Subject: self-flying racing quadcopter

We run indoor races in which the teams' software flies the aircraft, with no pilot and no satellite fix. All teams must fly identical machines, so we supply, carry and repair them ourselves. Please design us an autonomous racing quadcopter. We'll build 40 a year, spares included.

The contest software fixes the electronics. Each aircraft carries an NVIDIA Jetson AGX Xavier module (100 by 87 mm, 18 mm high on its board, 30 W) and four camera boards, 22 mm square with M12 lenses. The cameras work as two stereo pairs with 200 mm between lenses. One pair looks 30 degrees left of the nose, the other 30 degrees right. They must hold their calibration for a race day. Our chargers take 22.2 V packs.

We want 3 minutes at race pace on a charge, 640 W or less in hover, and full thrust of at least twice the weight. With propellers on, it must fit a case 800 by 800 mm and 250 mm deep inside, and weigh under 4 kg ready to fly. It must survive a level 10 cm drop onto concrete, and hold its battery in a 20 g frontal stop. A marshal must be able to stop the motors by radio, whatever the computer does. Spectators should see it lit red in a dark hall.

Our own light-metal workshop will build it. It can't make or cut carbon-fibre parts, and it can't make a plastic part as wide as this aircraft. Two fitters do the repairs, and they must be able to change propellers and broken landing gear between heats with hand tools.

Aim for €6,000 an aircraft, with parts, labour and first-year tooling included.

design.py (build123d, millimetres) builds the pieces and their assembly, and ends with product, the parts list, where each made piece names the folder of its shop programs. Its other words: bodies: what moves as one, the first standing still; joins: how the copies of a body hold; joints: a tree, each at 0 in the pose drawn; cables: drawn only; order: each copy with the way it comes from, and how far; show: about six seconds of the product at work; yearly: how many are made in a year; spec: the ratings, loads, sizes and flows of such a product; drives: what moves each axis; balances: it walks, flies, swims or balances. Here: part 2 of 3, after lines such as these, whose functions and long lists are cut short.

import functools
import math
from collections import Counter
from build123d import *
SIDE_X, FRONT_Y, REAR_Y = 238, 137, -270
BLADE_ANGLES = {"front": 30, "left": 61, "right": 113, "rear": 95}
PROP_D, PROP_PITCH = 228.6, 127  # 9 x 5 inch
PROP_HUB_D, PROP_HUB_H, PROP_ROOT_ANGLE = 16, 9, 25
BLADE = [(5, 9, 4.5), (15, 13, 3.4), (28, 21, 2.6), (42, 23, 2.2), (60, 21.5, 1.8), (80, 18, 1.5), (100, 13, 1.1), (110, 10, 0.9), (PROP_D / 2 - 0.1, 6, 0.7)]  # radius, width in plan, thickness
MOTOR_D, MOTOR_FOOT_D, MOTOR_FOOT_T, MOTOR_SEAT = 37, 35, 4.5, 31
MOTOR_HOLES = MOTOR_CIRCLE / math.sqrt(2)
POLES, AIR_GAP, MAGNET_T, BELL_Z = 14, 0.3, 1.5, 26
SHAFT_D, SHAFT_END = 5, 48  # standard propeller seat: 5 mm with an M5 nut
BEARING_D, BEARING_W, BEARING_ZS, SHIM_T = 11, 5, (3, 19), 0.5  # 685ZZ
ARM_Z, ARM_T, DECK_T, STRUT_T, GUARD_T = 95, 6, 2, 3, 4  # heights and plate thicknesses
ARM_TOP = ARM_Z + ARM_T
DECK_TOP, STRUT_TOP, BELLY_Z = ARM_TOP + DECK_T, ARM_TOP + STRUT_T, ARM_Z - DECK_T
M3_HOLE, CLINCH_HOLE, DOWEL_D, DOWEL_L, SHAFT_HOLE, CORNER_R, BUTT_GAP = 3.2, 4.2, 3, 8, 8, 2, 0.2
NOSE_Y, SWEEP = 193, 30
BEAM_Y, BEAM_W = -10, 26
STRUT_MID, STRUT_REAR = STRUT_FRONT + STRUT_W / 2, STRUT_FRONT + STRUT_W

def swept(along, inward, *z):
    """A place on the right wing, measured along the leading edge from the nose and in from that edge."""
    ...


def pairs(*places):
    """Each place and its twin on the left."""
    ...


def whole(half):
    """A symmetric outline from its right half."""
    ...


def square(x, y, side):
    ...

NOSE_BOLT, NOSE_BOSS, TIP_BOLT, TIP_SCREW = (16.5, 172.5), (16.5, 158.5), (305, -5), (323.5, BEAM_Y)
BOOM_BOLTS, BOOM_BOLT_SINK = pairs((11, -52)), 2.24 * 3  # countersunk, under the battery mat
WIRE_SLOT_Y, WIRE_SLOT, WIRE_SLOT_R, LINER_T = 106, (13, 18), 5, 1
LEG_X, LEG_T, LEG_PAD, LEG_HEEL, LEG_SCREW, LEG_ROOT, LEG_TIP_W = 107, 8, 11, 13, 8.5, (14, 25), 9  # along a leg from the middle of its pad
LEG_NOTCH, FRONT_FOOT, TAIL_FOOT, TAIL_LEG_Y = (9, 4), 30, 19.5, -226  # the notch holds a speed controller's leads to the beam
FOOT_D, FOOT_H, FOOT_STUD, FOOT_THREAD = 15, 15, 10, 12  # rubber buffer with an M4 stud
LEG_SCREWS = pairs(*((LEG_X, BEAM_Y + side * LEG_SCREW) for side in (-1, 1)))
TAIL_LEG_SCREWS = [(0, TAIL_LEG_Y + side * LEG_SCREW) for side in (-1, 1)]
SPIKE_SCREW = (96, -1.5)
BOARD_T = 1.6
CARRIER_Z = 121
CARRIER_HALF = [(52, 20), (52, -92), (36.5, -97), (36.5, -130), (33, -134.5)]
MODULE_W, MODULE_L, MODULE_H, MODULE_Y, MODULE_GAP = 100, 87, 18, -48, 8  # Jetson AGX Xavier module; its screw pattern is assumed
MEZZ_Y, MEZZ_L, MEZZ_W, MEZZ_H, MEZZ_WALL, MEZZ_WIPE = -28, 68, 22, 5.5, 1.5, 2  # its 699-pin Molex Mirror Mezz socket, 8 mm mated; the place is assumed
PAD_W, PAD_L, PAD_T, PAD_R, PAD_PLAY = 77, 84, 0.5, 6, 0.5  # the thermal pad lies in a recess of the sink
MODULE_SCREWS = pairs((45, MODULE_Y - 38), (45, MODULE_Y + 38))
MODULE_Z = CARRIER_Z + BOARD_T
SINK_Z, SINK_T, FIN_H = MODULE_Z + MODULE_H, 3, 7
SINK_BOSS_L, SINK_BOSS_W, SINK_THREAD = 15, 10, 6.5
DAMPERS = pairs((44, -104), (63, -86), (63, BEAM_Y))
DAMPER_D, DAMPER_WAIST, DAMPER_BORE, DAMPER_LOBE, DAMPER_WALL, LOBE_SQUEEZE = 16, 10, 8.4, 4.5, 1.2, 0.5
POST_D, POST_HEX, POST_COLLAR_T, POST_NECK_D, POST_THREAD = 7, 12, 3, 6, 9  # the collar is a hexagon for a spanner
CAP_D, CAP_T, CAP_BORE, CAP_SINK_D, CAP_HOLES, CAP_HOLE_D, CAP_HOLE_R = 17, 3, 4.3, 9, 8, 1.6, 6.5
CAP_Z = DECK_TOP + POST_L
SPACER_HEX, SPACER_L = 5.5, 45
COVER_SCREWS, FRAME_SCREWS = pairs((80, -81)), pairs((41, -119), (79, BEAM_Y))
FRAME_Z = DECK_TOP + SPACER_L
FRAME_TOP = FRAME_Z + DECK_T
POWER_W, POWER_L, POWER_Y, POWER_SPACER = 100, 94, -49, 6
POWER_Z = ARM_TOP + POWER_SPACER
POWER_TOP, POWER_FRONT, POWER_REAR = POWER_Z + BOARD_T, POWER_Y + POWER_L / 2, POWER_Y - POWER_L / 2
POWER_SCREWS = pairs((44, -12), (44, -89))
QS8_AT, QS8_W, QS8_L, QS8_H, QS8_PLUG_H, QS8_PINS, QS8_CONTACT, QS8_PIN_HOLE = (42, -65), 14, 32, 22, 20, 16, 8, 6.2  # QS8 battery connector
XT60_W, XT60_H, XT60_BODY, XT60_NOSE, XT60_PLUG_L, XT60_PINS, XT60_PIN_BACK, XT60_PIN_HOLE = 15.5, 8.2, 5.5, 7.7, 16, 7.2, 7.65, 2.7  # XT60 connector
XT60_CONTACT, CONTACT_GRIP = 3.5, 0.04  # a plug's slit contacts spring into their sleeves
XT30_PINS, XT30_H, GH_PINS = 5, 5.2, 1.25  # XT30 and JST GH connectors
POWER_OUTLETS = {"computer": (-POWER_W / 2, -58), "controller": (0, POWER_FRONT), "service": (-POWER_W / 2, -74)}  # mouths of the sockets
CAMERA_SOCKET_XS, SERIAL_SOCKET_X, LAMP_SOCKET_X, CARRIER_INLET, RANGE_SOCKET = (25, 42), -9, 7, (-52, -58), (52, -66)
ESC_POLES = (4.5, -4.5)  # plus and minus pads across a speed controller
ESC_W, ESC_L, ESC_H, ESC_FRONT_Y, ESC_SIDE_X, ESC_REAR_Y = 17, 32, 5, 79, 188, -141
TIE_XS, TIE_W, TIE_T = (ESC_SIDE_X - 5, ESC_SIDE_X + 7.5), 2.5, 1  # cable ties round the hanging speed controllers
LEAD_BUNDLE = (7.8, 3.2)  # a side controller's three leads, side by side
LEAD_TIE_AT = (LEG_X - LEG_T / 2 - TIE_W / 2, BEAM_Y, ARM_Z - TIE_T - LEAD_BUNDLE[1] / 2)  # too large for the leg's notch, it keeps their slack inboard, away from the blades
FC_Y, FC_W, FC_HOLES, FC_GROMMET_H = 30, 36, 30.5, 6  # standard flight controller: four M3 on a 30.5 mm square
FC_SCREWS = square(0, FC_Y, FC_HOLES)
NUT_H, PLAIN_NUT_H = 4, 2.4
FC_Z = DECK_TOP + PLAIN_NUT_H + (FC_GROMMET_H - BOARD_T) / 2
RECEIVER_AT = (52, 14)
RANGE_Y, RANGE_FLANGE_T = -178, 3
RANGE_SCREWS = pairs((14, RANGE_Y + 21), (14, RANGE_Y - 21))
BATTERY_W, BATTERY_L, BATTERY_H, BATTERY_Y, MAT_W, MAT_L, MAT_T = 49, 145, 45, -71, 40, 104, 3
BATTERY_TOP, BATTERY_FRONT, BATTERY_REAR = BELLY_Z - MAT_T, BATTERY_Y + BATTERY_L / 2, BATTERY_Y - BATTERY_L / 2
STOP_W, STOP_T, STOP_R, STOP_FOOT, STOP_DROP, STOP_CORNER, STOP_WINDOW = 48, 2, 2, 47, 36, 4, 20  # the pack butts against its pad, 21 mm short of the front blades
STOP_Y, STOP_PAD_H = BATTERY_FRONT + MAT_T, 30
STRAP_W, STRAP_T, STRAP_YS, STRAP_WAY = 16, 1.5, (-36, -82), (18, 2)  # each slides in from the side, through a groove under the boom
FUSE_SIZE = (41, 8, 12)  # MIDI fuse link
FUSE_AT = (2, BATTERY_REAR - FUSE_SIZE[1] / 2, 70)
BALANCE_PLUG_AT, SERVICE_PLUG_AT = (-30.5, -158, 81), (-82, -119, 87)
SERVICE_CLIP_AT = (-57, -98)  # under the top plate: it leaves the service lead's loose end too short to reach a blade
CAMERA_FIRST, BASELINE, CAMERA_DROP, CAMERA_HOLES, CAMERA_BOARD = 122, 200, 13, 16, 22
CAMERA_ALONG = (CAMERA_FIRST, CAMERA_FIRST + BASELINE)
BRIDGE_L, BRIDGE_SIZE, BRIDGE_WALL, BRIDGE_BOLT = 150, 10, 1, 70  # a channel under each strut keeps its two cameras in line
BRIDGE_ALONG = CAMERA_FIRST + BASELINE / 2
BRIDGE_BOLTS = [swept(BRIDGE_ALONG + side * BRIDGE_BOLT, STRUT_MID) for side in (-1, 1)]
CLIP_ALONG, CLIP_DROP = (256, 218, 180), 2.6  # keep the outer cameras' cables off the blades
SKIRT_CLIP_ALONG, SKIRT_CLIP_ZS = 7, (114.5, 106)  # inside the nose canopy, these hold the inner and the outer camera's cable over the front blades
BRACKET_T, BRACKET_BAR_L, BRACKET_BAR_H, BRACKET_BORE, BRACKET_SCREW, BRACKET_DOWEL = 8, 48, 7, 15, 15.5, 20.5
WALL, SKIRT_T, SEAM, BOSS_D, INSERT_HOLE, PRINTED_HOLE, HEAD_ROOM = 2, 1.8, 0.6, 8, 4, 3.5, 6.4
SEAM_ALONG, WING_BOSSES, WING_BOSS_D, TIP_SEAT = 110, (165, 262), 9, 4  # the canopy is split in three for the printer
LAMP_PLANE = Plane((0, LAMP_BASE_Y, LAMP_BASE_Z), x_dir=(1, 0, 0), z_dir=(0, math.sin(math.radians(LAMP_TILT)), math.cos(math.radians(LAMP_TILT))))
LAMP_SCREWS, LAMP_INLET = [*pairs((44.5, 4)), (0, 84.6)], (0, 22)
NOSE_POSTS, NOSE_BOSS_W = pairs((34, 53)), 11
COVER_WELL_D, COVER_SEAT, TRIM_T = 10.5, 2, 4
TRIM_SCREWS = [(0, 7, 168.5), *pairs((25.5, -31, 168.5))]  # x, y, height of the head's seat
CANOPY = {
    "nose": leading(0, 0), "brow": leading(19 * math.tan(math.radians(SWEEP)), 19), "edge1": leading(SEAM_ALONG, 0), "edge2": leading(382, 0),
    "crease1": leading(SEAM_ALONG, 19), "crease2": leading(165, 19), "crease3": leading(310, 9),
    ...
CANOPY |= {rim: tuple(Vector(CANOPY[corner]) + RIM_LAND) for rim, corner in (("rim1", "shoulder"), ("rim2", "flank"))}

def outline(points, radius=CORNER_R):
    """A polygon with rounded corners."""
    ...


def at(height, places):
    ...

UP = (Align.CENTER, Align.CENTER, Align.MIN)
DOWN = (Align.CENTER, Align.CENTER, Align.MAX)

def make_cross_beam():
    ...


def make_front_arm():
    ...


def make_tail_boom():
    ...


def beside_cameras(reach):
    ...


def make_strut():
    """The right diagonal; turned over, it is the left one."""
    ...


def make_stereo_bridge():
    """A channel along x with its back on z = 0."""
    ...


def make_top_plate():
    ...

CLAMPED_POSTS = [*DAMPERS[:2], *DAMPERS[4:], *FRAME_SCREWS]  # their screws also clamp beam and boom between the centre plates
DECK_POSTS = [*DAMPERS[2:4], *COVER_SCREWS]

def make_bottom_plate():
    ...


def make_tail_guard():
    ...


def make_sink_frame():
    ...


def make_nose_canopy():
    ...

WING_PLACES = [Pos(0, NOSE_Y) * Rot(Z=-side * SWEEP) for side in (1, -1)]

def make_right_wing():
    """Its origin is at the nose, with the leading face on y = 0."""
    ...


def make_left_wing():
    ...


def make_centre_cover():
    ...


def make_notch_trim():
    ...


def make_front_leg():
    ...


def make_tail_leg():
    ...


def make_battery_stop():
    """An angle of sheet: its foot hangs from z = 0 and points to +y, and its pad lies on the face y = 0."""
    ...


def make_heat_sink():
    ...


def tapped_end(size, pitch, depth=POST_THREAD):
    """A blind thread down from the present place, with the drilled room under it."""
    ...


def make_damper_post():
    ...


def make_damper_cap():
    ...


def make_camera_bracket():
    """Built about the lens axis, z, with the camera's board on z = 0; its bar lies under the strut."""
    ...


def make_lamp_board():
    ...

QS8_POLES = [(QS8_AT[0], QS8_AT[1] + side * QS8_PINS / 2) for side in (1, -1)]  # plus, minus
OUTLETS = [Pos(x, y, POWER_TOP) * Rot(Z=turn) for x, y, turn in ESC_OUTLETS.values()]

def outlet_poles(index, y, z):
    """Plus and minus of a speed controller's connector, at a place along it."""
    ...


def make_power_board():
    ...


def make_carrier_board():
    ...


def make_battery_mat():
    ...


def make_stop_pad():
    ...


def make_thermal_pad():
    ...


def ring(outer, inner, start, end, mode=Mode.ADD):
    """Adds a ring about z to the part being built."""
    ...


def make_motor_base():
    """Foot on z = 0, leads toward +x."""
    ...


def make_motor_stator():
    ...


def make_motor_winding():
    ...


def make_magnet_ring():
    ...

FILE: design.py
def make_motor_bell():
    rim, hub_z = MOTOR_D / 2, BEARING_ZS[1] + BEARING_W + SHIM_T
    with BuildPart() as bell:
        with BuildSketch(Plane.XZ):
            Polygon((SHAFT_D / 2, hub_z), (4.5, hub_z), (6, BELL_Z + 1), (rim - 3, BELL_Z + 1), (rim - 2, BELL_Z), (rim, BELL_Z), (rim, BELL_Z + 1.5),
                    (rim - 2.5, MOTOR_SEAT - 1.5), (7, MOTOR_SEAT - 1), (7, MOTOR_SEAT), (SHAFT_D / 2, MOTOR_SEAT), align=None)
        revolve(axis=Axis.Z)
        with BuildSketch(Plane.XY.offset(BELL_Z)):
            with PolarLocations(0, 6):
                add(outline([(8, -2.5), (15, -6), (15, 6), (8, 2.5)], 1.5))
        extrude(amount=MOTOR_SEAT - BELL_Z, mode=Mode.SUBTRACT)
    return bell.part


def make_motor_shaft():
    with BuildPart() as shaft:
        with Locations((0, 0, BEARING_ZS[0])):
            Cylinder(SHAFT_D / 2, SHAFT_END - BEARING_ZS[0], align=UP)
            chamfer(shaft.edges().sort_by(Axis.Z)[-1], 0.5)
            Cylinder(1.5, 8, align=UP, mode=Mode.SUBTRACT)
    return shaft.part


def make_shaft_retainer():
    """Flanged M3 screw in the shaft's end, under the lower bearing."""
    with BuildPart() as screw:
        with Locations((0, 0, BEARING_ZS[0])):
            Cylinder(1.5, 6, align=UP)
            Cylinder(3.4, SHIM_T, align=DOWN)
            Cylinder(2.7, 2.2, align=DOWN)
        with BuildSketch():
            RegularPolygon(1, 6, major_radius=False)
        extrude(amount=2, mode=Mode.SUBTRACT)
    return screw.part


def make_tube(outer, inner, length):
    with BuildPart() as tube:
        ring(outer, inner, 0, length)
    return tube.part


def blade_section(radius, width, thickness):
    """A cambered section at its pitch angle, leading edge toward +y."""
    angle = math.radians(min(PROP_ROOT_ANGLE, math.degrees(math.atan(PROP_PITCH / (2 * math.pi * radius)))))
    chord = width / math.cos(angle)

    def point(share, side):
        along = chord * (0.5 - share)
        up = 0.14 * chord * share * (1 - share) + side * thickness * 1.3 * math.sqrt(share) * (1 - share) - 0.02 * chord
        return (radius, along * math.cos(angle) - up * math.sin(angle), along * math.sin(angle) + up * math.cos(angle))

    shares = (0, 0.06, 0.25, 0.5, 0.75, 1)
    return Wire([Edge.make_spline([point(share, side) for share in shares], parameters=[math.sqrt(share) for share in shares]) for side in (1, -1)])


@functools.cache
def make_anticlockwise_propeller():
    blade = Solid.make_loft([blade_section(*row) for row in BLADE])
    with BuildPart() as propeller:
        Cylinder(PROP_HUB_D / 2, PROP_HUB_H)
        with PolarLocations(0, 3):
            add(blade)
        Hole(SHAFT_D / 2 + 0.02)
    return propeller.part


def make_clockwise_propeller():
    with BuildPart() as propeller:
        add(mirror(make_anticlockwise_propeller(), Plane.XZ, mode=Mode.PRIVATE))
    return propeller.part


# ---------------------------------------------------------------- bought: electronics and battery
def make_computer_module():
    with BuildPart() as module:
        with BuildSketch(Plane.XY.offset(MODULE_GAP)):
            with Locations((0, MODULE_Y)):
                RectangleRounded(MODULE_W, MODULE_L, 3)
        extrude(amount=MODULE_H - MODULE_GAP)
        with BuildSketch(Plane.XY.offset(MODULE_GAP + 3)):  # gap between its board and its thermal plate
            with Locations((0, MODULE_Y)):
                Rectangle(MODULE_W, MODULE_L)
                Rectangle(MODULE_W - 22, MODULE_L - 10, mode=Mode.SUBTRACT)
        extrude(amount=3, mode=Mode.SUBTRACT)
        with Locations((0, MEZZ_Y, MEZZ_H)):  # its half of the connector
            Box(MEZZ_L, MEZZ_W, MODULE_GAP - MEZZ_H, align=UP)
            Box(MEZZ_L - 2 * MEZZ_WALL - 0.2, MEZZ_W - 2 * MEZZ_WALL - 0.2, MEZZ_WIPE, align=DOWN)
        with Locations(*MODULE_SCREWS):
            Cylinder(3, MODULE_H, align=UP)
            Hole(M3_HOLE / 2)
    return module.part


def make_module_socket():
    with BuildPart() as socket:
        Box(MEZZ_L, MEZZ_W, MEZZ_H, align=UP)
        with Locations((0, 0, MEZZ_H)):
            Box(MEZZ_L - 2 * MEZZ_WALL, MEZZ_W - 2 * MEZZ_WALL, MEZZ_WIPE, align=DOWN, mode=Mode.SUBTRACT)
    return socket.part


def make_speed_controller():
    """Battery pads toward -x, the three phase pads toward +x."""
    with BuildPart() as esc:
        Box(ESC_L - 6, ESC_W - 1, ESC_H - 2.6, align=UP)
        with Locations((0, 0, ESC_H - 2.6)):
            Box(ESC_L, ESC_W, 1.4, align=UP)
        with Locations((0, 0, ESC_H - 1.2)):
            with GridLocations(7.5, 5.4, 3, 3):
                Box(6, 4.6, 1.2, align=UP)
            with Locations(*((ESC_L / 2 - 2, y) for y in (-5.5, 0, 5.5)), *((2 - ESC_L / 2, y) for y in ESC_POLES)):
                Cylinder(1.8, 0.8, align=UP)
    return esc.part


def make_flight_controller():
    with BuildPart() as board:
        with BuildSketch():
            RectangleRounded(FC_W + 1, FC_W + 1, 3)
        extrude(amount=BOARD_T)
        with Locations((0, 0, BOARD_T)):
            Box(10, 10, 1.4, align=UP)
            with Locations((0, 9)):
                Box(3, 3, 1, align=UP)
            with PolarLocations(FC_W / 2 - 2, 4):
                Box(4.5, 14, 3, align=UP)
        with GridLocations(FC_HOLES, FC_HOLES, 2, 2):
            Hole(2)
    return board.part


def make_grommet(outer, waist, bore, groove, lip):
    with BuildPart() as grommet:
        ring(outer, bore, 0, groove + 2 * lip)
        ring(outer + 1, waist, lip, lip + groove, Mode.SUBTRACT)
    return grommet.part


def make_damper():
    """Two hollow lobes and a waist that stands clear of the post; the heat sink's underside is z = 0."""
    lobes = [(0, side * (SINK_T + DAMPER_LOBE) / 2 + SINK_T / 2) for side in (-1, 1)]
    with BuildPart() as damper:
        with BuildSketch(Plane.XZ):
            with Locations(*lobes):
                RectangleRounded(DAMPER_D, DAMPER_LOBE, 2)
            Rectangle(DAMPER_WAIST, SINK_T, align=(Align.CENTER, Align.MIN))
            with Locations(*lobes):
                RectangleRounded(DAMPER_D - 2 * DAMPER_WALL, DAMPER_LOBE - 2 * DAMPER_WALL, 2 - DAMPER_WALL, mode=Mode.SUBTRACT)
            with Locations((0, SINK_T / 2)):
                Rectangle(DAMPER_BORE, SINK_T + DAMPER_LOBE, mode=Mode.SUBTRACT)
                Rectangle(POST_NECK_D, 2 * DAMPER_D, mode=Mode.SUBTRACT)
            split(bisect_by=Plane.YZ)
        revolve(axis=Axis.Z)
    return damper.part


def make_foot():
    """Hangs from z = 0, its stud up."""
    with BuildPart() as foot:
        Cylinder(FOOT_D / 2, FOOT_H, align=DOWN)
        fillet(foot.edges().sort_by(Axis.Z)[0], 1.5)
        Cylinder(2, FOOT_STUD, align=UP)
    return foot.part


def make_receiver():
    with BuildPart() as receiver:
        Box(24, 14, 4.5, align=UP)
        fillet(receiver.edges().filter_by(Axis.X), 1)
        with Locations((9, 3, 3), Location((9, -3, 3), (0, 60, 0))):  # quarter-wave aerials
            Cylinder(0.6, 31, align=UP)
    return receiver.part


def make_camera():
    """Board behind z = 0, M12 x 0.5 fisheye lens along +z."""
    with BuildPart() as camera:
        with BuildSketch():
            RectangleRounded(CAMERA_BOARD, CAMERA_BOARD, 2)
        extrude(amount=-BOARD_T)
        with Locations((0, 0, -BOARD_T)):
            Box(8, 6, 2.4, align=DOWN)
        with BuildSketch(Plane.XZ):
            with BuildLine():
                Polyline((0, 13), (0, 0), (7.2, 0), (7.2, 6), (6, 6), (6, 8.5), (7.2, 8.5), (7.2, 11.3), (5.8, 11.3))
                RadiusArc((5.8, 11.3), (0, 13), -10.8)
            make_face()
        revolve(axis=Axis.Z)
        with GridLocations(CAMERA_HOLES, CAMERA_HOLES, 2, 2):
            Hole(1.1)
    return camera.part


def make_rangefinder():
    """Hangs from z = 0, both lenses down."""
    with BuildPart() as finder:
        with BuildSketch():
            with Locations((0, RANGE_Y)):
                RectangleRounded(36, 50, 4)
        extrude(amount=-RANGE_FLANGE_T)
        with Locations((0, RANGE_Y)):
            Box(20, 34, 18, align=DOWN)
            with Locations((0, -10), (0, 10)):
                Cylinder(9.5, 40, align=DOWN)
                with Locations((0, 0, -40)):
                    Cylinder(7.5, 3, align=UP, mode=Mode.SUBTRACT)
        with Locations(*RANGE_SCREWS):
            Hole(M3_HOLE / 2)
    return finder.part


def make_battery():
    with BuildPart() as battery:
        Box(BATTERY_W, BATTERY_L, BATTERY_H, align=DOWN)
        fillet(battery.edges().filter_by(Axis.Y), 3)
    return battery.part


def make_battery_strap():
    """Round the battery and over the bottom centre plate, with the battery's top on z = 0."""
    over = ARM_Z - BATTERY_TOP
    with BuildPart() as strap:
        with BuildSketch(Plane.XZ):
            with Locations((0, (over - BATTERY_H) / 2)):
                RectangleRounded(BATTERY_W + 2 * STRAP_T, BATTERY_H + over + 2 * STRAP_T, 2)
                RectangleRounded(BATTERY_W, BATTERY_H + over, 0.5, mode=Mode.SUBTRACT)
        extrude(amount=STRAP_W / 2, both=True)
        with Locations((0, 0, -BATTERY_H - STRAP_T)):  # buckle
            Box(10, STRAP_W + 4, 2, align=DOWN)
    return strap.part


def keyed(width, length, grow=0):
    """The section of a power connector's shroud, with two corners cut at the minus pole."""
    w, l = width / 2 + grow, length / 2 + grow
    return outline(whole([(w, l), (w, w / 2 - l), (w / 2, -l)]), 0.8)


def make_battery_socket():
    """Hangs from the power board's underside, z = 0."""
    with BuildPart() as socket:
        extrude(keyed(QS8_W, QS8_L), QS8_H, dir=(0, 0, -1))
        extrude(keyed(QS8_W, QS8_L, -1.2).moved(Location((0, 0, -QS8_H))), 14, dir=(0, 0, 1), mode=Mode.SUBTRACT)
        with Locations((0, QS8_PINS / 2), (0, -QS8_PINS / 2)):
            Cylinder(QS8_PIN_HOLE / 2 - 0.05, BOARD_T + 1.5, align=UP)
            Cylinder((QS8_CONTACT + CONTACT_GRIP) / 2, QS8_H - 1, align=DOWN)
    return socket.part


def make_battery_plug():
    """Its shoulder, z = 0, meets the socket's rim."""
    with BuildPart() as plug:
        extrude(keyed(QS8_W, QS8_L), QS8_PLUG_H, dir=(0, 0, -1))
        extrude(keyed(QS8_W, QS8_L, -1.3), 13.5, dir=(0, 0, 1))
        with Locations((0, QS8_PINS / 2), (0, -QS8_PINS / 2)):
            Cylinder(QS8_CONTACT / 2, 14, align=UP, mode=Mode.SUBTRACT)
    return plug.part


XT60_FACE = Plane((0, 0, XT60_H / 2), x_dir=(0, 0, -1), z_dir=(0, 1, 0))  # where socket and plug meet, at the board's edge
XT60_CONTACTS = [Location(XT60_FACE) * Pos(Y=side * XT60_PINS / 2) for side in (-1, 1)]


def make_controller_socket():
    """Lies on the power board, z = 0, its nose toward +y."""
    with BuildPart() as socket:
        Box(XT60_W, XT60_BODY, XT60_H, align=(Align.CENTER, Align.MAX, Align.MIN))
        extrude(XT60_FACE * keyed(XT60_H, XT60_W, -0.85), XT60_NOSE, dir=(0, 1, 0))
        with Locations(*XT60_CONTACTS):
            Cylinder(XT60_CONTACT / 2, XT60_NOSE, align=UP, mode=Mode.SUBTRACT)
        with Locations(*pairs((XT60_PINS / 2, -XT60_PIN_BACK, XT60_H / 2))):
            Cylinder(XT60_PIN_HOLE / 2 - 0.05, XT60_H / 2 + BOARD_T + 1, align=DOWN)
            Box(3, 2 * (XT60_PIN_BACK - XT60_BODY), 3)
    return socket.part


def make_controller_plug():
    with BuildPart() as plug:
        extrude(XT60_FACE * keyed(XT60_H, XT60_W), XT60_PLUG_L, dir=(0, 1, 0))
        extrude(XT60_FACE * keyed(XT60_H, XT60_W, -0.75), XT60_NOSE + 0.3, dir=(0, 1, 0), mode=Mode.SUBTRACT)
        with Locations(*(contact * Pos(Z=1) for contact in XT60_CONTACTS)):
            Cylinder((XT60_CONTACT + CONTACT_GRIP) / 2, XT60_NOSE, align=UP)
    return plug.part


def make_cable_tie():
    """Drawn tight round the beam and the speed controller under it; the beam's underside is z = 0."""
    with BuildPart() as tie:
        with BuildSketch(Plane.YZ) as loop:
            held = Polygon(*whole([(ESC_W / 2 - 0.8, -ESC_H), (BEAM_W / 2, 0), (BEAM_W / 2, ARM_T)]), align=None)
            offset(amount=TIE_T)
            add(held, mode=Mode.SUBTRACT)
        extrude(loop.sketch, TIE_W / 2, both=True)
        with Locations((0, BEAM_W / 2, ARM_T / 2)):  # head
            Box(TIE_W + 2, 4, 4, align=(Align.CENTER, Align.MIN, Align.CENTER))
    return tie.part


def make_lead_tie():
    """Drawn tight round three leads that run along x; its flush side, +x, bears on the leg."""
    with BuildPart() as tie:
        with BuildSketch(Plane.YZ):
            SlotOverall(*(size + 2 * TIE_T for size in LEAD_BUNDLE))
            SlotOverall(*LEAD_BUNDLE, mode=Mode.SUBTRACT)
        extrude(amount=TIE_W / 2, both=True)
        with Locations((TIE_W / 2, 0, -LEAD_BUNDLE[1] / 2)):  # head
            Box(TIE_W + 2, 4, 4, align=(Align.MAX, Align.CENTER, Align.MAX))
    return tie.part


def make_lead_plug(width, length, height):
    """A small keyed plug; its lead leaves the face y = 0."""
    with BuildPart() as plug:
        Box(width, length, height, align=(Align.CENTER, Align.MAX, Align.CENTER))
        with Locations(*pairs((width / 2 - 1, -length / 2, height / 2))):
            Box(1, length - 2, 0.8, align=UP)
    return plug.part


def make_main_fuse():
    """A fuse link soldered into the red lead, under its sleeve."""
    with BuildPart() as fuse:
        Box(*FUSE_SIZE)
        fillet(fuse.edges().filter_by(Axis.X), 2)
    return fuse.part


def make_cable_clip():
    """Hangs from z = 0; the cable runs along x."""
    with BuildPart() as clip:
        Box(10, 8, 1, align=DOWN)
        Box(6, 5, 2 * CLIP_DROP, align=DOWN)
        with Locations((0, 0, -CLIP_DROP)):
            Cylinder(1.2, 6, rotation=(0, 90, 0), mode=Mode.SUBTRACT)
            Box(6, 1.4, CLIP_DROP, align=DOWN, mode=Mode.SUBTRACT)
    return clip.part


def make_slot_grommet():
    """Lines the front arm's wire slot; the arm's underside is z = 0."""
    with BuildPart() as grommet:
        for grow, start, height, mode in ((LINER_T, -LINER_T, LINER_T, Mode.ADD), (0, 0, ARM_T, Mode.ADD), (LINER_T, ARM_T, LINER_T, Mode.ADD), (-LINER_T, -LINER_T, ARM_T + 2 * LINER_T, Mode.SUBTRACT)):
            with BuildSketch(Plane.XY.offset(start)):
                RectangleRounded(WIRE_SLOT[0] + 2 * grow, WIRE_SLOT[1] + 2 * grow, WIRE_SLOT_R + grow)
            extrude(amount=height, mode=mode)
    return grommet.part


# ---------------------------------------------------------------- bought: fasteners
def key_socket(across, top, depth):
    extrude(Plane.XY.offset(top) * Face(Wire.make_polygon([Vector(across / math.sqrt(3), 0).rotate(Axis.Z, 60 * k) for k in range(6)])), depth, dir=(0, 0, -1), mode=Mode.SUBTRACT)


@functools.cache
def make_button_screw(length):
    """ISO 7380 M3."""
    with BuildPart() as screw:
        with BuildSketch(Plane.XZ):
            with BuildLine():
                Polyline((1.3, 1.65), (0, 1.65), (0, -length), (1.15, -length), (1.5, 0.35 - length), (1.5, 0), (2.85, 0), (2.85, 0.25))
                RadiusArc((2.85, 0.25), (1.3, 1.65), -3)
            make_face()
        revolve(axis=Axis.Z)
        key_socket(2, 1.65, 1.1)
    return screw.part


def make_cap_screw(length):
    """ISO 4762 M2."""
    with BuildPart() as screw:
        Cylinder(1.9, 2, align=UP)
        Cylinder(1, length, align=DOWN)
        key_socket(1.5, 2, 1.1)
    return screw.part


def make_countersunk_screw(size, length, key):
    """ISO 10642."""
    with BuildPart() as screw:
        Cone(size / 2, 1.12 * size, 0.62 * size, align=DOWN)
        Cylinder(size / 2, length, align=DOWN)
        key_socket(key, 0, 0.4 * size)
    return screw.part


def make_lock_nut(size, across, hexagon, height):
    """ISO 10511."""
    with BuildPart() as nut:
        with BuildSketch():
            RegularPolygon(across / 2, 6, major_radius=False)
        extrude(amount=hexagon)
        Cylinder(across / 2 - 0.2, height, align=UP)
        fillet(nut.edges().sort_by(Axis.Z)[-1], 0.5)
        Hole(size / 2)
    return nut.part


def make_plain_nut():
    """ISO 4032 M3."""
    with BuildPart() as nut:
        with BuildSketch():
            RegularPolygon(5.5 / 2, 6, major_radius=False)
        extrude(amount=PLAIN_NUT_H)
        Hole(1.5)
    return nut.part


def make_frame_spacer():
    with BuildPart() as spacer:
        with BuildSketch():
            RegularPolygon(SPACER_HEX / 2, 6, major_radius=False)
        extrude(amount=SPACER_L)
        with Locations((0, 0, SPACER_L), Location((0, 0, 0), (180, 0, 0))):
            tapped_end(3, 0.5)
    return spacer.part


def make_clinch_nut():
    with BuildPart() as nut:
        ring(6.3, 3, 0, 1.5)
        ring(CLINCH_HOLE, 3, -0.9, 0)
    return nut.part


def make_insert(size, length):
    with BuildPart() as insert:
        ring(size + 1, size, -length, 0)
    return insert.part


def make_pin(size, length):
    with BuildPart() as pin:
        Cylinder(size / 2, length, align=UP)
    return pin.part


# ---------------------------------------------------------------- places
OVER = Rotation(180, 0, 0)
ROTORS = {"front": (0, FRONT_Y), "left": (-SIDE_X, 0), "right": (SIDE_X, 0), "rear": (0, REAR_Y)}
LEADS_TOWARD = {"front": -90, "left": 0, "right": 180, "rear": 90}
MOTORS = [Pos(x, y, ARM_TOP if name == "rear" else ARM_Z) * Rot(Z=LEADS_TOWARD[name]) * (Rot() if name == "rear" else OVER) for name, (x, y) in ROTORS.items()]
PROPS = {name: Pos((motor * Pos(Z=MOTOR_SEAT + PROP_HUB_H / 2)).position) * Rot(Z=BLADE_ANGLES[name]) for name, motor in zip(ROTORS, MOTORS)}
ESCS = [Pos(0, ESC_FRONT_Y, ARM_TOP) * Rot(Z=90), Pos(-ESC_SIDE_X, BEAM_Y, ARM_Z) * Rot(Z=180) * OVER, Pos(ESC_SIDE_X, BEAM_Y, ARM_Z) * OVER, Pos(0, ESC_REAR_Y, ARM_TOP) * Rot(Z=-90)]
LOOKS = {side: Vector(side * math.sin(math.radians(SWEEP)), math.cos(math.radians(SWEEP)), 0) for side in (1, -1)}
CAMERAS = [Location(Plane((side * x, y, z), x_dir=Vector(0, 0, 1).cross(LOOKS[side]), z_dir=LOOKS[side]))
           for side in (1, -1) for x, y, z in (swept(along, STRUT_MID + BRACKET_T / 2, ARM_TOP - CAMERA_DROP) for along in CAMERA_ALONG)]
LAMP = Location(LAMP_PLANE) * Pos(Z=-BOARD_T)
TAIL_SCREWS = square(0, REAR_Y, MOTOR_HOLES)
BRIDGES = [place * Pos(side * BRIDGE_ALONG, -STRUT_MID, ARM_TOP) * Rot(Z=90 - 90 * side) * OVER for side, place in zip((1, -1), WING_PLACES)]
CLIPS = [place * Pos(side * along, -STRUT_MID - BRIDGE_SIZE / 2, ARM_TOP - BRIDGE_SIZE / 2) * Rot(X=-90) for side, place in zip((1, -1), WING_PLACES) for along in CLIP_ALONG]
SKIRT_WAY = (Vector(CANOPY["inner1"][:2]) - Vector(CANOPY["inner3"][:2])).normalized()
SKIRT_INWARD = SKIRT_WAY.rotate(Axis.Z, 90)


def by_skirt(along, off, z):
    """A place inside the nose canopy, measured from its right skirt clips along the skirt and off its face."""
    return tuple(Vector(*CANOPY["inner3"][:2], z) + SKIRT_WAY * (SKIRT_CLIP_ALONG + along) + SKIRT_INWARD * (SKIRT_T + off))


SKIRT_CLIPS = [Location(Plane((side * x, y, z), x_dir=(side * SKIRT_WAY.X, SKIRT_WAY.Y, 0), z_dir=(-side * SKIRT_INWARD.X, -SKIRT_INWARD.Y, 0)))
               for side in (1, -1) for x, y, z in (by_skirt(0, 0, height) for height in SKIRT_CLIP_ZS)]
SERVICE_CLIP = Pos(*SERVICE_CLIP_AT, ARM_TOP) * Rot(Z=-90)
LEAD_TIES = [Pos(place) * Rot(Z=turn) for place, turn in zip(pairs(LEAD_TIE_AT), (0, 180))]
FRONT_LEGS = [Location(Plane((side * LEG_X - LEG_T / 2, BEAM_Y, ARM_Z), x_dir=(0, 1, 0), z_dir=(1, 0, 0))) for side in (1, -1)]
TAIL_LEG_PLACE = Location(Plane((LEG_T / 2, TAIL_LEG_Y, ARM_Z - GUARD_T), x_dir=(0, -1, 0), z_dir=(-1, 0, 0)))
FEET = [*pairs((LEG_X, BEAM_Y + FRONT_FOOT)), (0, TAIL_LEG_Y - TAIL_FOOT)]
WING_SCREWS = [(side * x, y) for side in (1, -1) for x, y in (swept(along, STRUT_MID) for along in WING_BOSSES)]


def on(height, places, piece):
    """Copies that stand upright at a height."""
    return [Pos(place) * piece for place in at(height, places)]


def under(height, places, piece):
    """Copies turned over at a height."""
    return [Pos(place) * OVER * piece for place in at(height, places)]


if __name__ == "__main__":
    def each(places, piece):
        return [place * piece for place in places]

    strut, screw = make_strut(), make_button_screw
    nut, clinch, insert = make_lock_nut(3, 5.5, 2.4, NUT_H), make_clinch_nut(), make_insert(3, 4)
    bearing_seats = [motor * Pos(Z=z) for motor in MOTORS for z in BEARING_ZS]
    assembly = Compound(children=[
        Pos(Z=BELLY_Z) * make_bottom_plate(),  # Bottom plate-1
        Pos(Z=ARM_Z) * make_cross_beam(),  # Cross beam-1
        Pos(Z=ARM_Z) * make_front_arm(),  # Front arm-1
        Pos(Z=ARM_Z) * make_tail_boom(),  # Tail boom-1
        Pos(Z=ARM_TOP) * make_top_plate(),  # Top plate-1
        Pos(Z=ARM_TOP) * strut,  # Strut-1
        Pos(Z=STRUT_TOP) * Rot(Y=180) * strut,  # Strut-2
        Pos(Z=ARM_Z - GUARD_T) * make_tail_guard(),  # Tail guard-1
        *under(BELLY_Z, BOOM_BOLTS, make_countersunk_screw(3, 12, 2)),  # Boom bolt
        Pos(0, STOP_Y, BELLY_Z) * make_battery_stop(),  # Battery stop-1
        Pos(0, STOP_Y, BELLY_Z - STOP_DROP + STOP_PAD_H / 2) * Rot(X=90) * make_stop_pad(),  # Stop pad-1
        *under(BELLY_Z - STOP_T, FC_SCREWS, screw(25)),  # Stack bolt
        *on(DECK_TOP, BOOM_BOLTS, clinch),  # Boom nut
        *on(DECK_TOP, FC_SCREWS, make_plain_nut()),  # Frame nut
        *on(STRUT_TOP, pairs(NOSE_BOLT, TIP_BOLT), screw(14)),  # Strut bolt
        *under(ARM_Z, pairs(NOSE_BOLT, TIP_BOLT, TIP_SCREW), nut),  # Strut nut
        *on(DECK_TOP, DAMPERS, make_damper_post()),  # Damper post
        *on(DECK_TOP, FRAME_SCREWS + COVER_SCREWS, make_frame_spacer()),  # Frame spacer
        *under(BELLY_Z, CLAMPED_POSTS, screw(16)),  # Clamp screw
        *under(ARM_TOP, DECK_POSTS, screw(8)),  # Post screw
        *each(MOTORS, make_motor_base()),  # Motor base
        *each(MOTORS, make_motor_stator()),  # Motor stator
        *each(MOTORS, make_motor_winding()),  # Motor winding
        *each(bearing_seats, make_tube(BEARING_D, 7.1, BEARING_W)),  # Bearing outer ring
        *each(bearing_seats, make_tube(6.9, SHAFT_D, BEARING_W)),  # Bearing inner ring
        *each(MOTORS, make_motor_bell()),  # Motor bell
        *each(MOTORS, make_magnet_ring()),  # Magnet ring
        *each(MOTORS, make_motor_shaft()),  # Motor shaft
        *each([motor * Pos(Z=BEARING_ZS[1] + BEARING_W) for motor in MOTORS], make_tube(6.8, SHAFT_D, SHIM_T)),  # Bell washer
        *each(MOTORS, make_shaft_retainer()),  # Shaft retainer
        *on(ARM_TOP, [place for hub in list(ROTORS.values())[:3] for place in square(*hub, MOTOR_HOLES)], screw(10)),  # Motor screw
        *under(ARM_Z - GUARD_T, TAIL_SCREWS, screw(14)),  # Tail screw
        *each([PROPS["front"], PROPS["rear"]], make_anticlockwise_propeller()),  # Anticlockwise propeller
        *each([PROPS["left"], PROPS["right"]], make_clockwise_propeller()),  # Clockwise propeller
        *each([motor * Pos(Z=MOTOR_SEAT + PROP_HUB_H) for motor in MOTORS], make_lock_nut(5, 8, 4.7, 6.2)),  # Propeller nut
        *each(ESCS, make_speed_controller()),  # Speed controller
        *on(ARM_Z, pairs(*((x, BEAM_Y) for x in TIE_XS)), make_cable_tie()),  # Cable tie
        *on(ARM_TOP, POWER_SCREWS, make_tube(CLINCH_HOLE, 3, POWER_SPACER)),  # Board spacer
        Pos(Z=POWER_Z) * make_power_board(),  # Power board-1
        Pos(*QS8_AT, POWER_Z) * make_battery_socket(),  # Battery socket-1
        *each(OUTLETS, make_controller_socket()),  # Controller socket
        *each(OUTLETS, make_controller_plug()),  # Controller plug
        *on(POWER_TOP, POWER_SCREWS, screw(6)),  # Board screw

        Pos(0, FC_Y, FC_Z) * make_flight_controller(),  # Flight controller-1
        *on(DECK_TOP + PLAIN_NUT_H, FC_SCREWS, make_grommet(6, 4, 3, BOARD_T, (FC_GROMMET_H - BOARD_T) / 2)),  # Controller grommet
        *on(DECK_TOP + PLAIN_NUT_H + FC_GROMMET_H, FC_SCREWS, nut),  # Stack nut
        Pos(*RECEIVER_AT, DECK_TOP) * make_receiver(),  # Receiver-1
        *each(CAMERAS, make_camera_bracket()),  # Camera bracket
        *each(CAMERAS, make_camera()),  # Camera
        *each([camera * Pos(x, y, -BOARD_T) * OVER for camera in CAMERAS for x, y in square(0, 0, CAMERA_HOLES)], make_cap_screw(6)),  # Camera screw
        *each([camera * Pos(side * BRACKET_DOWEL, CAMERA_DROP + 3, BRACKET_T / 2) * Rot(X=90) for camera in CAMERAS for side in (1, -1)], make_pin(DOWEL_D, DOWEL_L)),  # Bracket dowel
        *on(STRUT_TOP, pairs(*beside_cameras(BRACKET_SCREW)), screw(8)),  # Bracket screw
        *each(BRIDGES, make_stereo_bridge()),  # Stereo bridge
        *under(ARM_TOP - BRIDGE_WALL, pairs(*BRIDGE_BOLTS), screw(8)),  # Bridge bolt
        *on(STRUT_TOP, pairs(*BRIDGE_BOLTS), nut),  # Bridge nut
        *each([*CLIPS, *SKIRT_CLIPS, SERVICE_CLIP], make_cable_clip()),  # Cable clip
        Pos(0, WIRE_SLOT_Y, ARM_Z) * make_slot_grommet(),  # Slot grommet-1
        Pos(Z=ARM_Z) * make_rangefinder(),  # Rangefinder-1
        *on(ARM_TOP, RANGE_SCREWS, screw(14)),  # Rangefinder screw
        *under(ARM_Z - RANGE_FLANGE_T, RANGE_SCREWS, nut),  # Rangefinder nut
        Pos(Z=CARRIER_Z) * make_carrier_board(),  # Carrier board-1
        Pos(0, MEZZ_Y, MODULE_Z) * make_module_socket(),  # Module socket-1
        Pos(Z=MODULE_Z) * make_computer_module(),  # Computer module-1
        Pos(Z=SINK_Z) * make_thermal_pad(),  # Thermal pad-1
        Pos(Z=SINK_Z) * make_heat_sink(),  # Heat sink-1
        *under(CARRIER_Z, MODULE_SCREWS, screw(25)),  # Module screw
        *on(SINK_Z, DAMPERS, make_damper()),  # Damper
        *on(CAP_Z, DAMPERS, make_damper_cap()),  # Damper cap
        *on(CAP_Z + CAP_T, DAMPERS, make_countersunk_screw(4, 10, 2.5)),  # Damper screw
        Pos(Z=FRAME_Z) * make_sink_frame(),  # Sink frame-1
        *under(FRAME_Z, TRIM_SCREWS, clinch),  # Cover nut
        *on(FRAME_TOP, FRAME_SCREWS, screw(8)),  # Sink frame screw
        Pos() * make_nose_canopy(),  # Nose canopy-1
        *under(STRUT_TOP, pairs(NOSE_BOSS), insert),  # Nose insert
        *under(DECK_TOP, NOSE_POSTS, insert),  # Nose insert
        *under(ARM_Z, pairs(NOSE_BOSS), screw(14)),  # Nose screw
        *under(ARM_TOP, NOSE_POSTS, screw(8)),  # Nose post screw
        LAMP * make_lamp_board(),  # Lamp board-1
        *each([LAMP * Pos(u, v) for u, v in LAMP_SCREWS], make_insert(2, 3)),  # Lamp insert
        *each([LAMP * Pos(u, v, BOARD_T) for u, v in LAMP_SCREWS], make_cap_screw(5)),  # Lamp screw
        WING_PLACES[0] * make_right_wing(),  # Right wing-1
        WING_PLACES[1] * make_left_wing(),  # Left wing-1
        *under(STRUT_TOP, WING_SCREWS, insert),  # Wing insert
        *under(ARM_TOP, pairs(SPIKE_SCREW), insert),  # Spike insert
        *under(ARM_TOP - BRIDGE_WALL, WING_SCREWS, screw(8)),  # Wing screw
        *under(ARM_Z, pairs(SPIKE_SCREW), screw(10)),  # Spike screw
        *on(STRUT_TOP + TIP_SEAT, pairs(TIP_SCREW), screw(18)),  # Tip screw
        Pos() * make_centre_cover(),  # Centre cover-1
        Pos() * make_notch_trim(),  # Notch trim-1
        *on(FRAME_TOP + COVER_SEAT, COVER_SCREWS, screw(10)),  # Cover screw
        *each(map(Pos, TRIM_SCREWS), screw(22)),  # Trim screw
        *each(FRONT_LEGS, make_front_leg()),  # Front leg
        *under(ARM_Z - LEG_PAD, LEG_SCREWS, screw(16)),  # Leg screw
        *each(LEAD_TIES, make_lead_tie()),  # Lead tie
        TAIL_LEG_PLACE * make_tail_leg(),  # Tail leg-1
        *under(ARM_Z - GUARD_T - LEG_PAD, TAIL_LEG_SCREWS, screw(20)),  # Tail leg screw
        *on(FOOT_H, FEET, make_foot()),  # Foot
        Pos(Z=BATTERY_TOP) * make_battery_mat(),  # Battery mat-1
        Pos(0, BATTERY_Y, BATTERY_TOP) * make_battery(),  # Battery-1
        *on(BATTERY_TOP, [(0, y) for y in STRAP_YS], make_battery_strap()),  # Battery strap
        Pos(*QS8_AT, POWER_Z - QS8_H) * make_battery_plug(),  # Battery plug-1
        Pos(FUSE_AT) * make_main_fuse(),  # Main fuse-1
        Pos(BALANCE_PLUG_AT) * Rot(Y=90) * make_lead_plug(19.8, 7.5, 5),  # Balance plug-1
        Pos(SERVICE_PLUG_AT) * Rot(Z=-90) * make_lead_plug(6, 8, 4),  # Service plug-1
    ])


# ---------------------------------------------------------------- product
def copies(name, *numbers):
    return [f"{name}-{k}" for k in numbers]


def first(count, name):
    return copies(name, *range(1, count + 1))


def thread(size, pitch, start, end, male=False):
    return {"male": male, "d": size, "pitch": pitch, "from": list(start), "to": list(end)}


def made(name, material, finish, **more):
    return {name: {"folder": name.lower().replace(" ", "_"), "material": material, "finish": finish, **more}}


def bought(what, finish, material, grams, **more):
    return {"bought": what, "finish": finish, "material": material, "grams": grams, **more}


LAMINATE = "phenolic laminate"
ARM_ALLOY = "aluminium 7075-T6"
FILAMENT = "PETG"
ALLOY, SHEET_ALLOY, PROFILE_ALLOY, MAT_RUBBER = "aluminium 6061-T6", "aluminium 5052-H32", "aluminium 6063-T6", "rubber NR"
CARBON, GLOSS, SATIN, BLACK_STEEL = "#4a4d52 plastic", "#141416 paint", "#55565c paint", "blackened steel"
LIGHT_ARM, DARK_ARM, BLACK_ALLOY = "#8b9097 anodised aluminium", "#4a4d52 anodised aluminium", "black anodised aluminium"
MOTOR = "brushless outrunner motor 3115, 900 rpm/V, 22.2 V 730 W"
BLACK_SCREWS = {"Stack bolt": 25, "Strut bolt": 14, "Clamp screw": 16, "Post screw": 8, "Motor screw": 10, "Tail screw": 14, "Board screw": 6, "Bracket screw": 8, "Bridge bolt": 8,
                "Module screw": 25, "Sink frame screw": 8, "Nose screw": 14, "Nose post screw": 8, "Wing screw": 8, "Spike screw": 10, "Tip screw": 18, "Cover screw": 10, "Trim screw": 22,
                "Leg screw": 16, "Tail leg screw": 20}

PIECES = {
    **made("Tail guard", LAMINATE, CARBON), **made("Sink frame", LAMINATE, CARBON),
    **made("Top plate", ALLOY, DARK_ARM), **made("Bottom plate", ALLOY, DARK_ARM),
    **made("Cross beam", ARM_ALLOY, LIGHT_ARM), **made("Strut", ARM_ALLOY, LIGHT_ARM), **made("Front arm", ARM_ALLOY, DARK_ARM), **made("Tail boom", ARM_ALLOY, DARK_ARM),
    **made("Nose canopy", FILAMENT, GLOSS), **made("Right wing", FILAMENT, GLOSS), **made("Left wing", FILAMENT, GLOSS),
    **made("Centre cover", FILAMENT, SATIN), **made("Notch trim", FILAMENT, GLOSS),
    **made("Front leg", ALLOY, BLACK_ALLOY), **made("Tail leg", ALLOY, BLACK_ALLOY),
    **made("Stereo bridge", PROFILE_ALLOY, BLACK_ALLOY), **made("Battery stop", SHEET_ALLOY, BLACK_ALLOY),
    **made("Heat sink", ALLOY, "#c8402f anodised aluminium", threads=[thread(3, 0.5, (x, y, 0), (x, y, SINK_THREAD)) for x, y in MODULE_SCREWS]),
    **made("Damper cap", ALLOY, "#2447b0 anodised aluminium"),
    **made("Damper post", ALLOY, BLACK_ALLOY), **made("Camera bracket", ALLOY, BLACK_ALLOY),
    **made("Lamp board", "FR4", "#d0121c plastic"), **made("Power board", "FR4", "black plastic"), **made("Carrier board", "FR4", "black plastic"),
    **made("Battery mat", MAT_RUBBER, "black rubber"), **made("Stop pad", MAT_RUBBER, "black rubber"),
    # A bought unit's material is its main one
    "Thermal pad": bought(f"thermal pad {PAD_W} x {PAD_L} x 0.6, 6 W/mK", "grey rubber", "silicone", 10),  # drawn as squeezed to the depth of its recess
    "Motor base": bought(MOTOR, BLACK_ALLOY, ALLOY, 15, threads=[thread(3, 0.5, (x, y, 0), (x, y, MOTOR_FOOT_T)) for x, y in square(0, 0, MOTOR_HOLES)]),
    "Motor stator": bought(MOTOR, "steel", "electrical steel M270-35A", 36),
    "Motor winding": bought(MOTOR, "copper", "copper", 17),
    "Bearing outer ring": bought(MOTOR, "steel", "bearing steel 100Cr6", 1.3),
    "Bearing inner ring": bought(MOTOR, "steel", "bearing steel 100Cr6", 0.6),
    "Motor bell": bought(MOTOR, BLACK_ALLOY, ALLOY, 6),
    "Magnet ring": bought(MOTOR, BLACK_STEEL, "mild steel S235", 34),
    "Motor shaft": bought(MOTOR, "steel", "stainless steel 420", 6.4, threads=[thread(5, 0.8, (0, 0, SHAFT_END), (0, 0, MOTOR_SEAT + 5), male=True)]),
    "Bell washer": bought(MOTOR, "brass", "brass C260", 0.07),
    "Shaft retainer": bought(MOTOR, BLACK_STEEL, "bolt steel 23MnB4", 0.7),
    "Anticlockwise propeller": bought("three-blade propeller 9 x 5, anticlockwise", "#18181a plastic", "PA6-GF30", 14),
    "Clockwise propeller": bought("three-blade propeller 9 x 5, clockwise", "#18181a plastic", "PA6-GF30", 14),
    "Propeller nut": {"bought": "ISO7040 M5", "finish": "zinc steel"},
    "Speed controller": bought("brushless speed controller 6S 50 A, DShot", "#2b2f2c plastic", "FR4", 9),
    "Flight controller": bought("flight controller STM32F7 with gyro, 30.5 mm holes, 5 V 1 W", "black plastic", "FR4", 9),
    "Controller grommet": bought("silicone grommet M3, 6 x 6", "red rubber", "silicone", 0.1),
    "Receiver": bought("radio receiver 2.4 GHz with two aerials, 5 V 0.5 W", "black plastic", "FR4", 4),
    "Computer module": bought("NVIDIA Jetson AGX Xavier module, 15 V and 5 V, 30 W", "#3c3e40 anodised aluminium", ALLOY, 280),
    "Module socket": bought("Molex Mirror Mezz board connector, 699 contacts, 5.5 high", "black plastic", "PPS-GF40", 10),
    "Camera": bought("global-shutter colour camera module with M12 fisheye lens, trigger and clock inputs, 3.3 V 0.6 W", "black plastic", "FR4", 12),
    "Rangefinder": bought("laser rangefinder 40 m, I2C, 5 V 0.7 W", "black plastic", "ABS", 22),
    "Battery": bought("lithium polymer battery 6S 22.2 V 4500 mAh 60C with balance lead", "#26282c plastic", "PVC", 690),
    "Battery strap": bought("hook-and-loop battery strap 16 x 300", "black fabric", "fabric", 6),
    "Battery socket": bought("QS8 anti-spark male connector, 8 mm contacts, 150 A", "black plastic", "PA6", 20),
    "Battery plug": bought("QS8 anti-spark female cable connector, 8 mm contacts, 150 A", "black plastic", "PA6", 22),
    "Controller socket": bought("XT60PW female board connector, 60 A", "yellow plastic", "PA6", 4),
    "Controller plug": bought("XT60 male cable connector, 60 A", "yellow plastic", "PA6", 3.5),
    "Balance plug": bought("JST XH plug, 7 poles", "white plastic", "PA6", 0.7),
    "Service plug": bought("JST RCY plug, 2 poles", "black plastic", "PA6", 0.5),
    "Damper": bought("hollow silicone damper 16 x 12, bore 6, 10 N/mm", "black rubber", "silicone", 1.3),
    "Frame spacer": bought(f"hexagon standoff M3 x {SPACER_L}, tapped at both ends", BLACK_ALLOY, ALLOY, 2.8,
                           threads=[thread(3, 0.5, (0, 0, 0), (0, 0, POST_THREAD)), thread(3, 0.5, (0, 0, SPACER_L), (0, 0, SPACER_L - POST_THREAD))]),
    "Board spacer": {"bought": f"STANDOFF M3x{POWER_SPACER}"},
    **{name: bought("heat-stabilised cable tie 2.5 x 100", "black plastic", "PA6", 0.25) for name in ("Cable tie", "Lead tie")},
    "Main fuse": bought("MIDI fuse link 125 A 32 V, sleeved", "black plastic", "PA6", 9),
    "Cable clip": bought("self-adhesive cable clip 10 x 8, for 2.4 mm", "black plastic", "PA6", 0.2),
    "Slot grommet": bought("oval rubber grommet 13 x 18, for a 6 mm plate", "black rubber", "rubber EPDM", 0.6),
    "Foot": bought(f"rubber buffer {FOOT_D} x {FOOT_H} with M4 stud, 50 N/mm", "black rubber", "rubber NR", 6, threads=[thread(4, 0.7, (0, 0, FOOT_STUD), (0, 0, 0), male=True)]),
    **{name: {"bought": f"ISO7380 M3x{length}", "finish": BLACK_STEEL} for name, length in BLACK_SCREWS.items()},
    "Rangefinder screw": {"bought": "ISO7380 M3x14", "finish": "zinc steel"},
    "Boom bolt": {"bought": "ISO10642 M3x12", "finish": BLACK_STEEL},
    "Damper screw": {"bought": "ISO10642 M4x10", "finish": "zinc steel"},
    "Camera screw": {"bought": "ISO4762 M2x6", "finish": BLACK_STEEL},
    "Lamp screw": {"bought": "ISO4762 M2x5", "finish": "brass"},
    **{name: {"bought": "ISO10511 M3"} for name in ("Strut nut", "Stack nut", "Bridge nut", "Rangefinder nut")},
    "Frame nut": {"bought": "ISO4032 M3"},
    **{name: {"bought": "CLINCH M3"} for name in ("Boom nut", "Cover nut")},
    **{name: {"bought": "INSERT M3x4"} for name in ("Nose insert", "Wing insert", "Spike insert")},
    "Lamp insert": {"bought": "INSERT M2x3"},
    "Bracket dowel": {"bought": f"ISO2338 {DOWEL_D}x{DOWEL_L}"},
}


def stator_parts(k):
    return [f"Motor base-{k}", f"Motor stator-{k}", f"Motor winding-{k}", *copies("Bearing outer ring", 2 * k - 1, 2 * k)]


def rotor_parts(k):
    return [f"Motor bell-{k}", f"Magnet ring-{k}", f"Motor shaft-{k}", f"Bell washer-{k}", f"Shaft retainer-{k}", *copies("Bearing inner ring", 2 * k - 1, 2 * k)]


PROPELLERS = ["Anticlockwise propeller-1", "Clockwise propeller-1", "Clockwise propeller-2", "Anticlockwise propeller-2"]
SPIN = {"front": 1, "left": -1, "right": -1, "rear": 1}
WINGS = ["Right wing-1", "Left wing-1"]
SERVICE_CLIP_COPY = f"Cable clip-{len(CLIPS + SKIRT_CLIPS) + 1}"


def lead(diameter, colour, *points):
    """A cable on the frame through points, each with the way it runs there."""
    points = [Vector(point) for point in points]
    ways = [(b - a).normalized() for a, b in zip(points, points[1:])]
    through = [["frame", [round(v, 2) for v in point], [round(v, 3) for v in (a + b).normalized()]] for point, a, b in zip(points, ways[:1] + ways, ways + ways[-1:])]
    return {"d": diameter, "finish": f"{colour} rubber", "through": through}


def cores(diameter, colours, across, *points):
    """Wires side by side along one way, spread in the direction `across`."""
    step = Vector(across).normalized() * diameter
    return [lead(diameter, colour, *(Vector(point) + step * (k - (len(colours) - 1) / 2) for point in points)) for k, colour in enumerate(colours)]


def flipped(side, *points):
    return [(side * x, y, z) for x, y, z in points]


CARRIER_TOP, FC_TOP = CARRIER_Z + BOARD_T, FC_Z + BOARD_T
POWER_PAIR = ("red", "black")
PLUG_END = POWER_Z - QS8_H - QS8_PLUG_H


def esc_pad(index, x, y, diameter):
    """Where a wire lies on a speed controller."""
    return tuple((ESCS[index] * Pos(x, y, ESC_H - 0.4 + diameter / 2)).position)


def motor_lead(index, y):
    return tuple((MOTORS[index] * Pos(MOTOR_FOOT_D / 2 + 2.5, y, 2.3)).position)


def battery_leads():
    (plus, minus), to_end = QS8_POLES, (FUSE_SIZE[0] / 2, 0, 0)
    clipped = [(SERVICE_CLIP * Pos(along, 0, -CLIP_DROP)).position for along in (-5, 0, 5)]
    return [
        lead(5, "red", (*plus, PLUG_END), (43.5, -61, 53), (46, -73, 46), (46, -93, 48), (43, -113, 58), (39.5, -133, 66), (33, -144, 69.5), Vector(FUSE_AT) + to_end),
        lead(5, "red", Vector(FUSE_AT) - to_end, (-23, BATTERY_REAR, FUSE_AT[2])),
        lead(5, "black", (*minus, PLUG_END), (41.5, -77, 55), (40, -88, 51), (38, -108, 51), (34, -120, 53), (BATTERY_W / 2, -127, 54)),
        lead(2.6, "#8a3a2c", (-BATTERY_W / 2, -108, 81), (-34, -109, 81), (-44, -116, 81), (-45, -127, 81), (-38, -141, 81), (-32, -149, 81), BALANCE_PLUG_AT),
        lead(2.4, "#8a3a2c", (*POWER_OUTLETS["service"], POWER_TOP + 3), (-57, -70, 110), (-63, -69, 105), (-66, -72.5, 99.5), (-65, -79, 96), (-58, -89.5, 98), *clipped,
             (-59.5, -111, 98), (-64, -115.5, 96.5), (-73, -118, 91), SERVICE_PLUG_AT),
    ]


# From a side plug over the deck's edge, through the tie and the leg's notch and along the beam: the middle of the pair, and the way from it to one wire.
SIDE_WAY = [((78, -39, 111.5), (0, 2, 0)), ((86.5, -38.5, 105), (-1.5, 1.6, 2.1)), ((89, -33.5, 97), (-0.5, -0.6, 4)), ((88.5, -25, 92.5), (0.6, -2.7, 2.3)), ((90.5, -17, 92), (0.5, -2.5, 0.5)),
            ((95.5, -12, 92.3), (0, -2.4, 0)), (LEAD_TIE_AT, (0, -2.3, 0)), ((LEG_X, BEAM_Y, 93), (0, -2.3, 0)), ((114, BEAM_Y, 93), (0, -2.3, 0)), ((148, BEAM_Y, 92), (0, -2.5, 0)), ((163, BEAM_Y, 89), (0, -4, 0))]


def controller_leads():
    """Plus, minus and throttle to each speed controller, and three phases on to its motor."""
    leads, inlet = [], 2 - ESC_L / 2
    for pole, colour in enumerate(POWER_PAIR):
        step, pad = 4 * pole, ESC_POLES[pole]
        plugs = [outlet_poles(index, XT60_PLUG_L, XT60_H / 2)[pole] for index in range(4)]
        leads.append(lead(3.2, colour, plugs[0], (step - 29, 27, 109), (step - 28, 42, 107), *(((-21, 54, 106), (-11, 60, 107)), ((-14, 52, 109), (-3, 57, 109)))[pole], esc_pad(0, inlet, pad, 3.2)))
        leads.append(lead(3.2, colour, plugs[3], (0.9 * pad, -119, 110.5), esc_pad(3, inlet, pad, 3.2)))
        for index, side in ((1, -1), (2, 1)):
            way = [Vector(point) + Vector(spread) * side * (1 - 2 * pole) for point, spread in SIDE_WAY]
            leads.append(lead(3.2, colour, plugs[index], *flipped(side, *way), esc_pad(index, inlet, pad, 3.2)))
    for k in (-1, 0, 1):
        outlet = ESC_L / 2 - 2
        leads.append(lead(2.4, "black", esc_pad(0, outlet, 5.5 * k, 2.4), (-4.2 * k, 99, 104), (-2.8 * k, 104, 98), (-2.8 * k, 109, 94), motor_lead(0, 2.8 * k)))
        leads.append(lead(2.4, "black", esc_pad(3, outlet, 5.5 * k, 2.4), (3.6 * k, -175, 103), (2.6 * k, -205, 102.4), motor_lead(3, -2.8 * k)))
        for index, side in ((1, -1), (2, 1)):
            leads.append(lead(2.4, "black", esc_pad(index, outlet, -5.5 * k * side, 2.4), (side * 210, BEAM_Y / 2 + 4 * k, 90.5), motor_lead(index, 2.8 * k * side)))
    port = FC_TOP + 1.5
    leads.append(lead(1.2, "white", (0, FC_Y + 18.3, port), (0, 54, 113), (0, 60, 112), esc_pad(0, inlet, 0, 1.2)))
    leads.append(lead(1.2, "white", (5, FC_Y - 18.3, port), (7, 3, 115), (10, -30, 117), (12, -85, 116), (11, -108, 114), (4, -119, 114), esc_pad(3, inlet, 0, 1.2)))
    for index, side in ((1, -1), (2, 1)):
        way = [(18.3, FC_Y - 4, port), (26, 25, 114), (39, 18, 115), (52, -6, 114), (60, -21, 113), (76, -30, 112), (86, -31.5, 104.5), (86, -27, 90.5), (87, -22.5, 87), (90, -17, 86.5),
               (96, -11.5, 90.5), LEAD_TIE_AT, (LEG_X, BEAM_Y, 93), (114, BEAM_Y, 93), (150, BEAM_Y, 91)]
        leads.append(lead(1.2, "white", *flipped(side, *way), esc_pad(index, inlet, 0, 1.2)))
    return leads


# The computer's 15 V pair makes half a twist in its loop, as plus is the front pole on the power board and the rear one on the carrier: its middle, and the way from it to the red wire.
FEED_Y = CARRIER_INLET[1]
FEED_WAY = [((*POWER_OUTLETS["computer"], POWER_TOP + 2.6), (0, XT30_PINS / 2, 0)), ((-65, FEED_Y, 110), (0, 2, 0)), ((-72.5, FEED_Y, 112.5), (-0.6, 1, -0.6)), ((-75, FEED_Y, 118), (-1.1, 0, 0)),
            ((-72.5, FEED_Y, 124), (-0.6, -1, 0.6)), ((-65, FEED_Y, 126.5), (0, -2, 0)), ((*CARRIER_INLET, CARRIER_TOP + 2.6), (0, -XT30_PINS / 2, 0))]


def signal_leads():
    plug, front = CARRIER_TOP + 2, CARRIER_HALF[0][1]
    leads = []
    for side in (1, -1):
        inner, outer = CAMERA_ALONG
        clipped = [swept(along, STRUT_MID + BRIDGE_SIZE / 2 + CLIP_DROP, ARM_TOP - BRIDGE_SIZE / 2) for along in (CLIP_ALONG[0] + 16, *CLIP_ALONG, CLIP_ALONG[-1] - 8)]
        lens_z, behind = ARM_TOP - CAMERA_DROP, STRUT_MID + BRACKET_T / 2 + BOARD_T + 2.4
        upper, lower = ([by_skirt(along, CLIP_DROP, height) for along in (5, 0, -5)] for height in SKIRT_CLIP_ZS)
        leads.append(lead(2.2, "black", *flipped(side, swept(inner, behind, lens_z), swept(inner - 1, 28, 91), swept(inner - 12, 40, 102), (65, 94, 107), *upper,
                                                  (30, 66, 117), (24, 45, 123), (CAMERA_SOCKET_XS[0], front, plug - 1))))
        leads.append(lead(2.2, "black", *flipped(side, swept(outer - 4, behind - 1.1, lens_z), swept(outer - 20, 17.5, 90), *clipped, swept(inner + 22, 30, 101),
                                                  (68, 92, 103.5), *lower, (38, 70.5, 109), (42.5, 50, 119), (CAMERA_SOCKET_XS[1], front, plug - 1))))
    lamp = LAMP * Pos(LAMP_INLET[0], LAMP_INLET[1] - 3, -2.2)
    leads += [
        *cores(1.2, POWER_PAIR, (-1, 0, 0), (LAMP_SOCKET_X, front, plug), (7, 34, 128), (3, 44, 141), (0, 54, 150), tuple(lamp.position)),
        *cores(1, ("black", "white", "grey"), (0, 0, 1), (SERIAL_SOCKET_X, front, plug), (-10, 30, 124), (-15, 39, 120), (-23, 42, 116), (-29, 38, 114), (-26, 33, 113), (-18.3, FC_Y + 3, FC_TOP + 1.5)),
        *cores(1.2, (*POWER_PAIR, "white"), (-1, 0, 0), Vector(*POWER_OUTLETS["controller"], POWER_TOP + 2) + (GH_PINS / 2, 0, 0), (-1, 5, 111), (-3, FC_Y - 18.3, FC_TOP + 1.5)),
        *cores(1, (*POWER_PAIR, "white"), (0, 0, 1), (18.3, FC_Y + 3, FC_TOP + 1.5), (28, 29, 109), (34, 17, 106), (RECEIVER_AT[0] - 12, RECEIVER_AT[1], DECK_TOP + 2.2)),
        *(lead(2, colour, *(Vector(point) + Vector(spread) * side for point, spread in FEED_WAY)) for colour, side in zip(POWER_PAIR, (1, -1))),
        *cores(1, (*POWER_PAIR, "white", "grey"), (1, 0, 1), (*RANGE_SOCKET, plug), (58, -67, 124), (65, -66, 117), (66, -64, 107), (64, -68, 97), (54, -90, 89), (40, -112, 88), (32, -130, 88),
               (26, -145, 87), (15, -149, 85), (6, -154, 84), (5, RANGE_Y + 17, 84)),
    ]
    return leads


def put(names, way, travel):
    return {"put": [names] if isinstance(names, str) else names, "from": [round(v, 4) for v in way], "travel": travel}


ABOVE, BELOW, LAMP_OUT = (0, 0, 1), (0, 0, -1), tuple(LAMP_PLANE.z_dir)


def camera_steps(k):
    behind = tuple(-LOOKS[1 if k <= 2 else -1])
    return [
        {"group": f"camera {k}", "steps": [
            {"put": [f"Camera bracket-{k}"]}, put(copies("Bracket dowel", 2 * k - 1, 2 * k), ABOVE, 12),
            put(f"Camera-{k}", behind, 20), put(copies("Camera screw", *range(4 * k - 3, 4 * k + 1)), behind, 12)]},
        put(f"@camera {k}", BELOW, 30)]


def wing_steps(k):
    return [
        {"group": f"wing {k}", "steps": [{"put": [WINGS[k - 1]]}, put(copies("Wing insert", 2 * k - 1, 2 * k) + copies("Spike insert", k), BELOW, 30)]},
        put(f"@wing {k}", ABOVE, 90)]
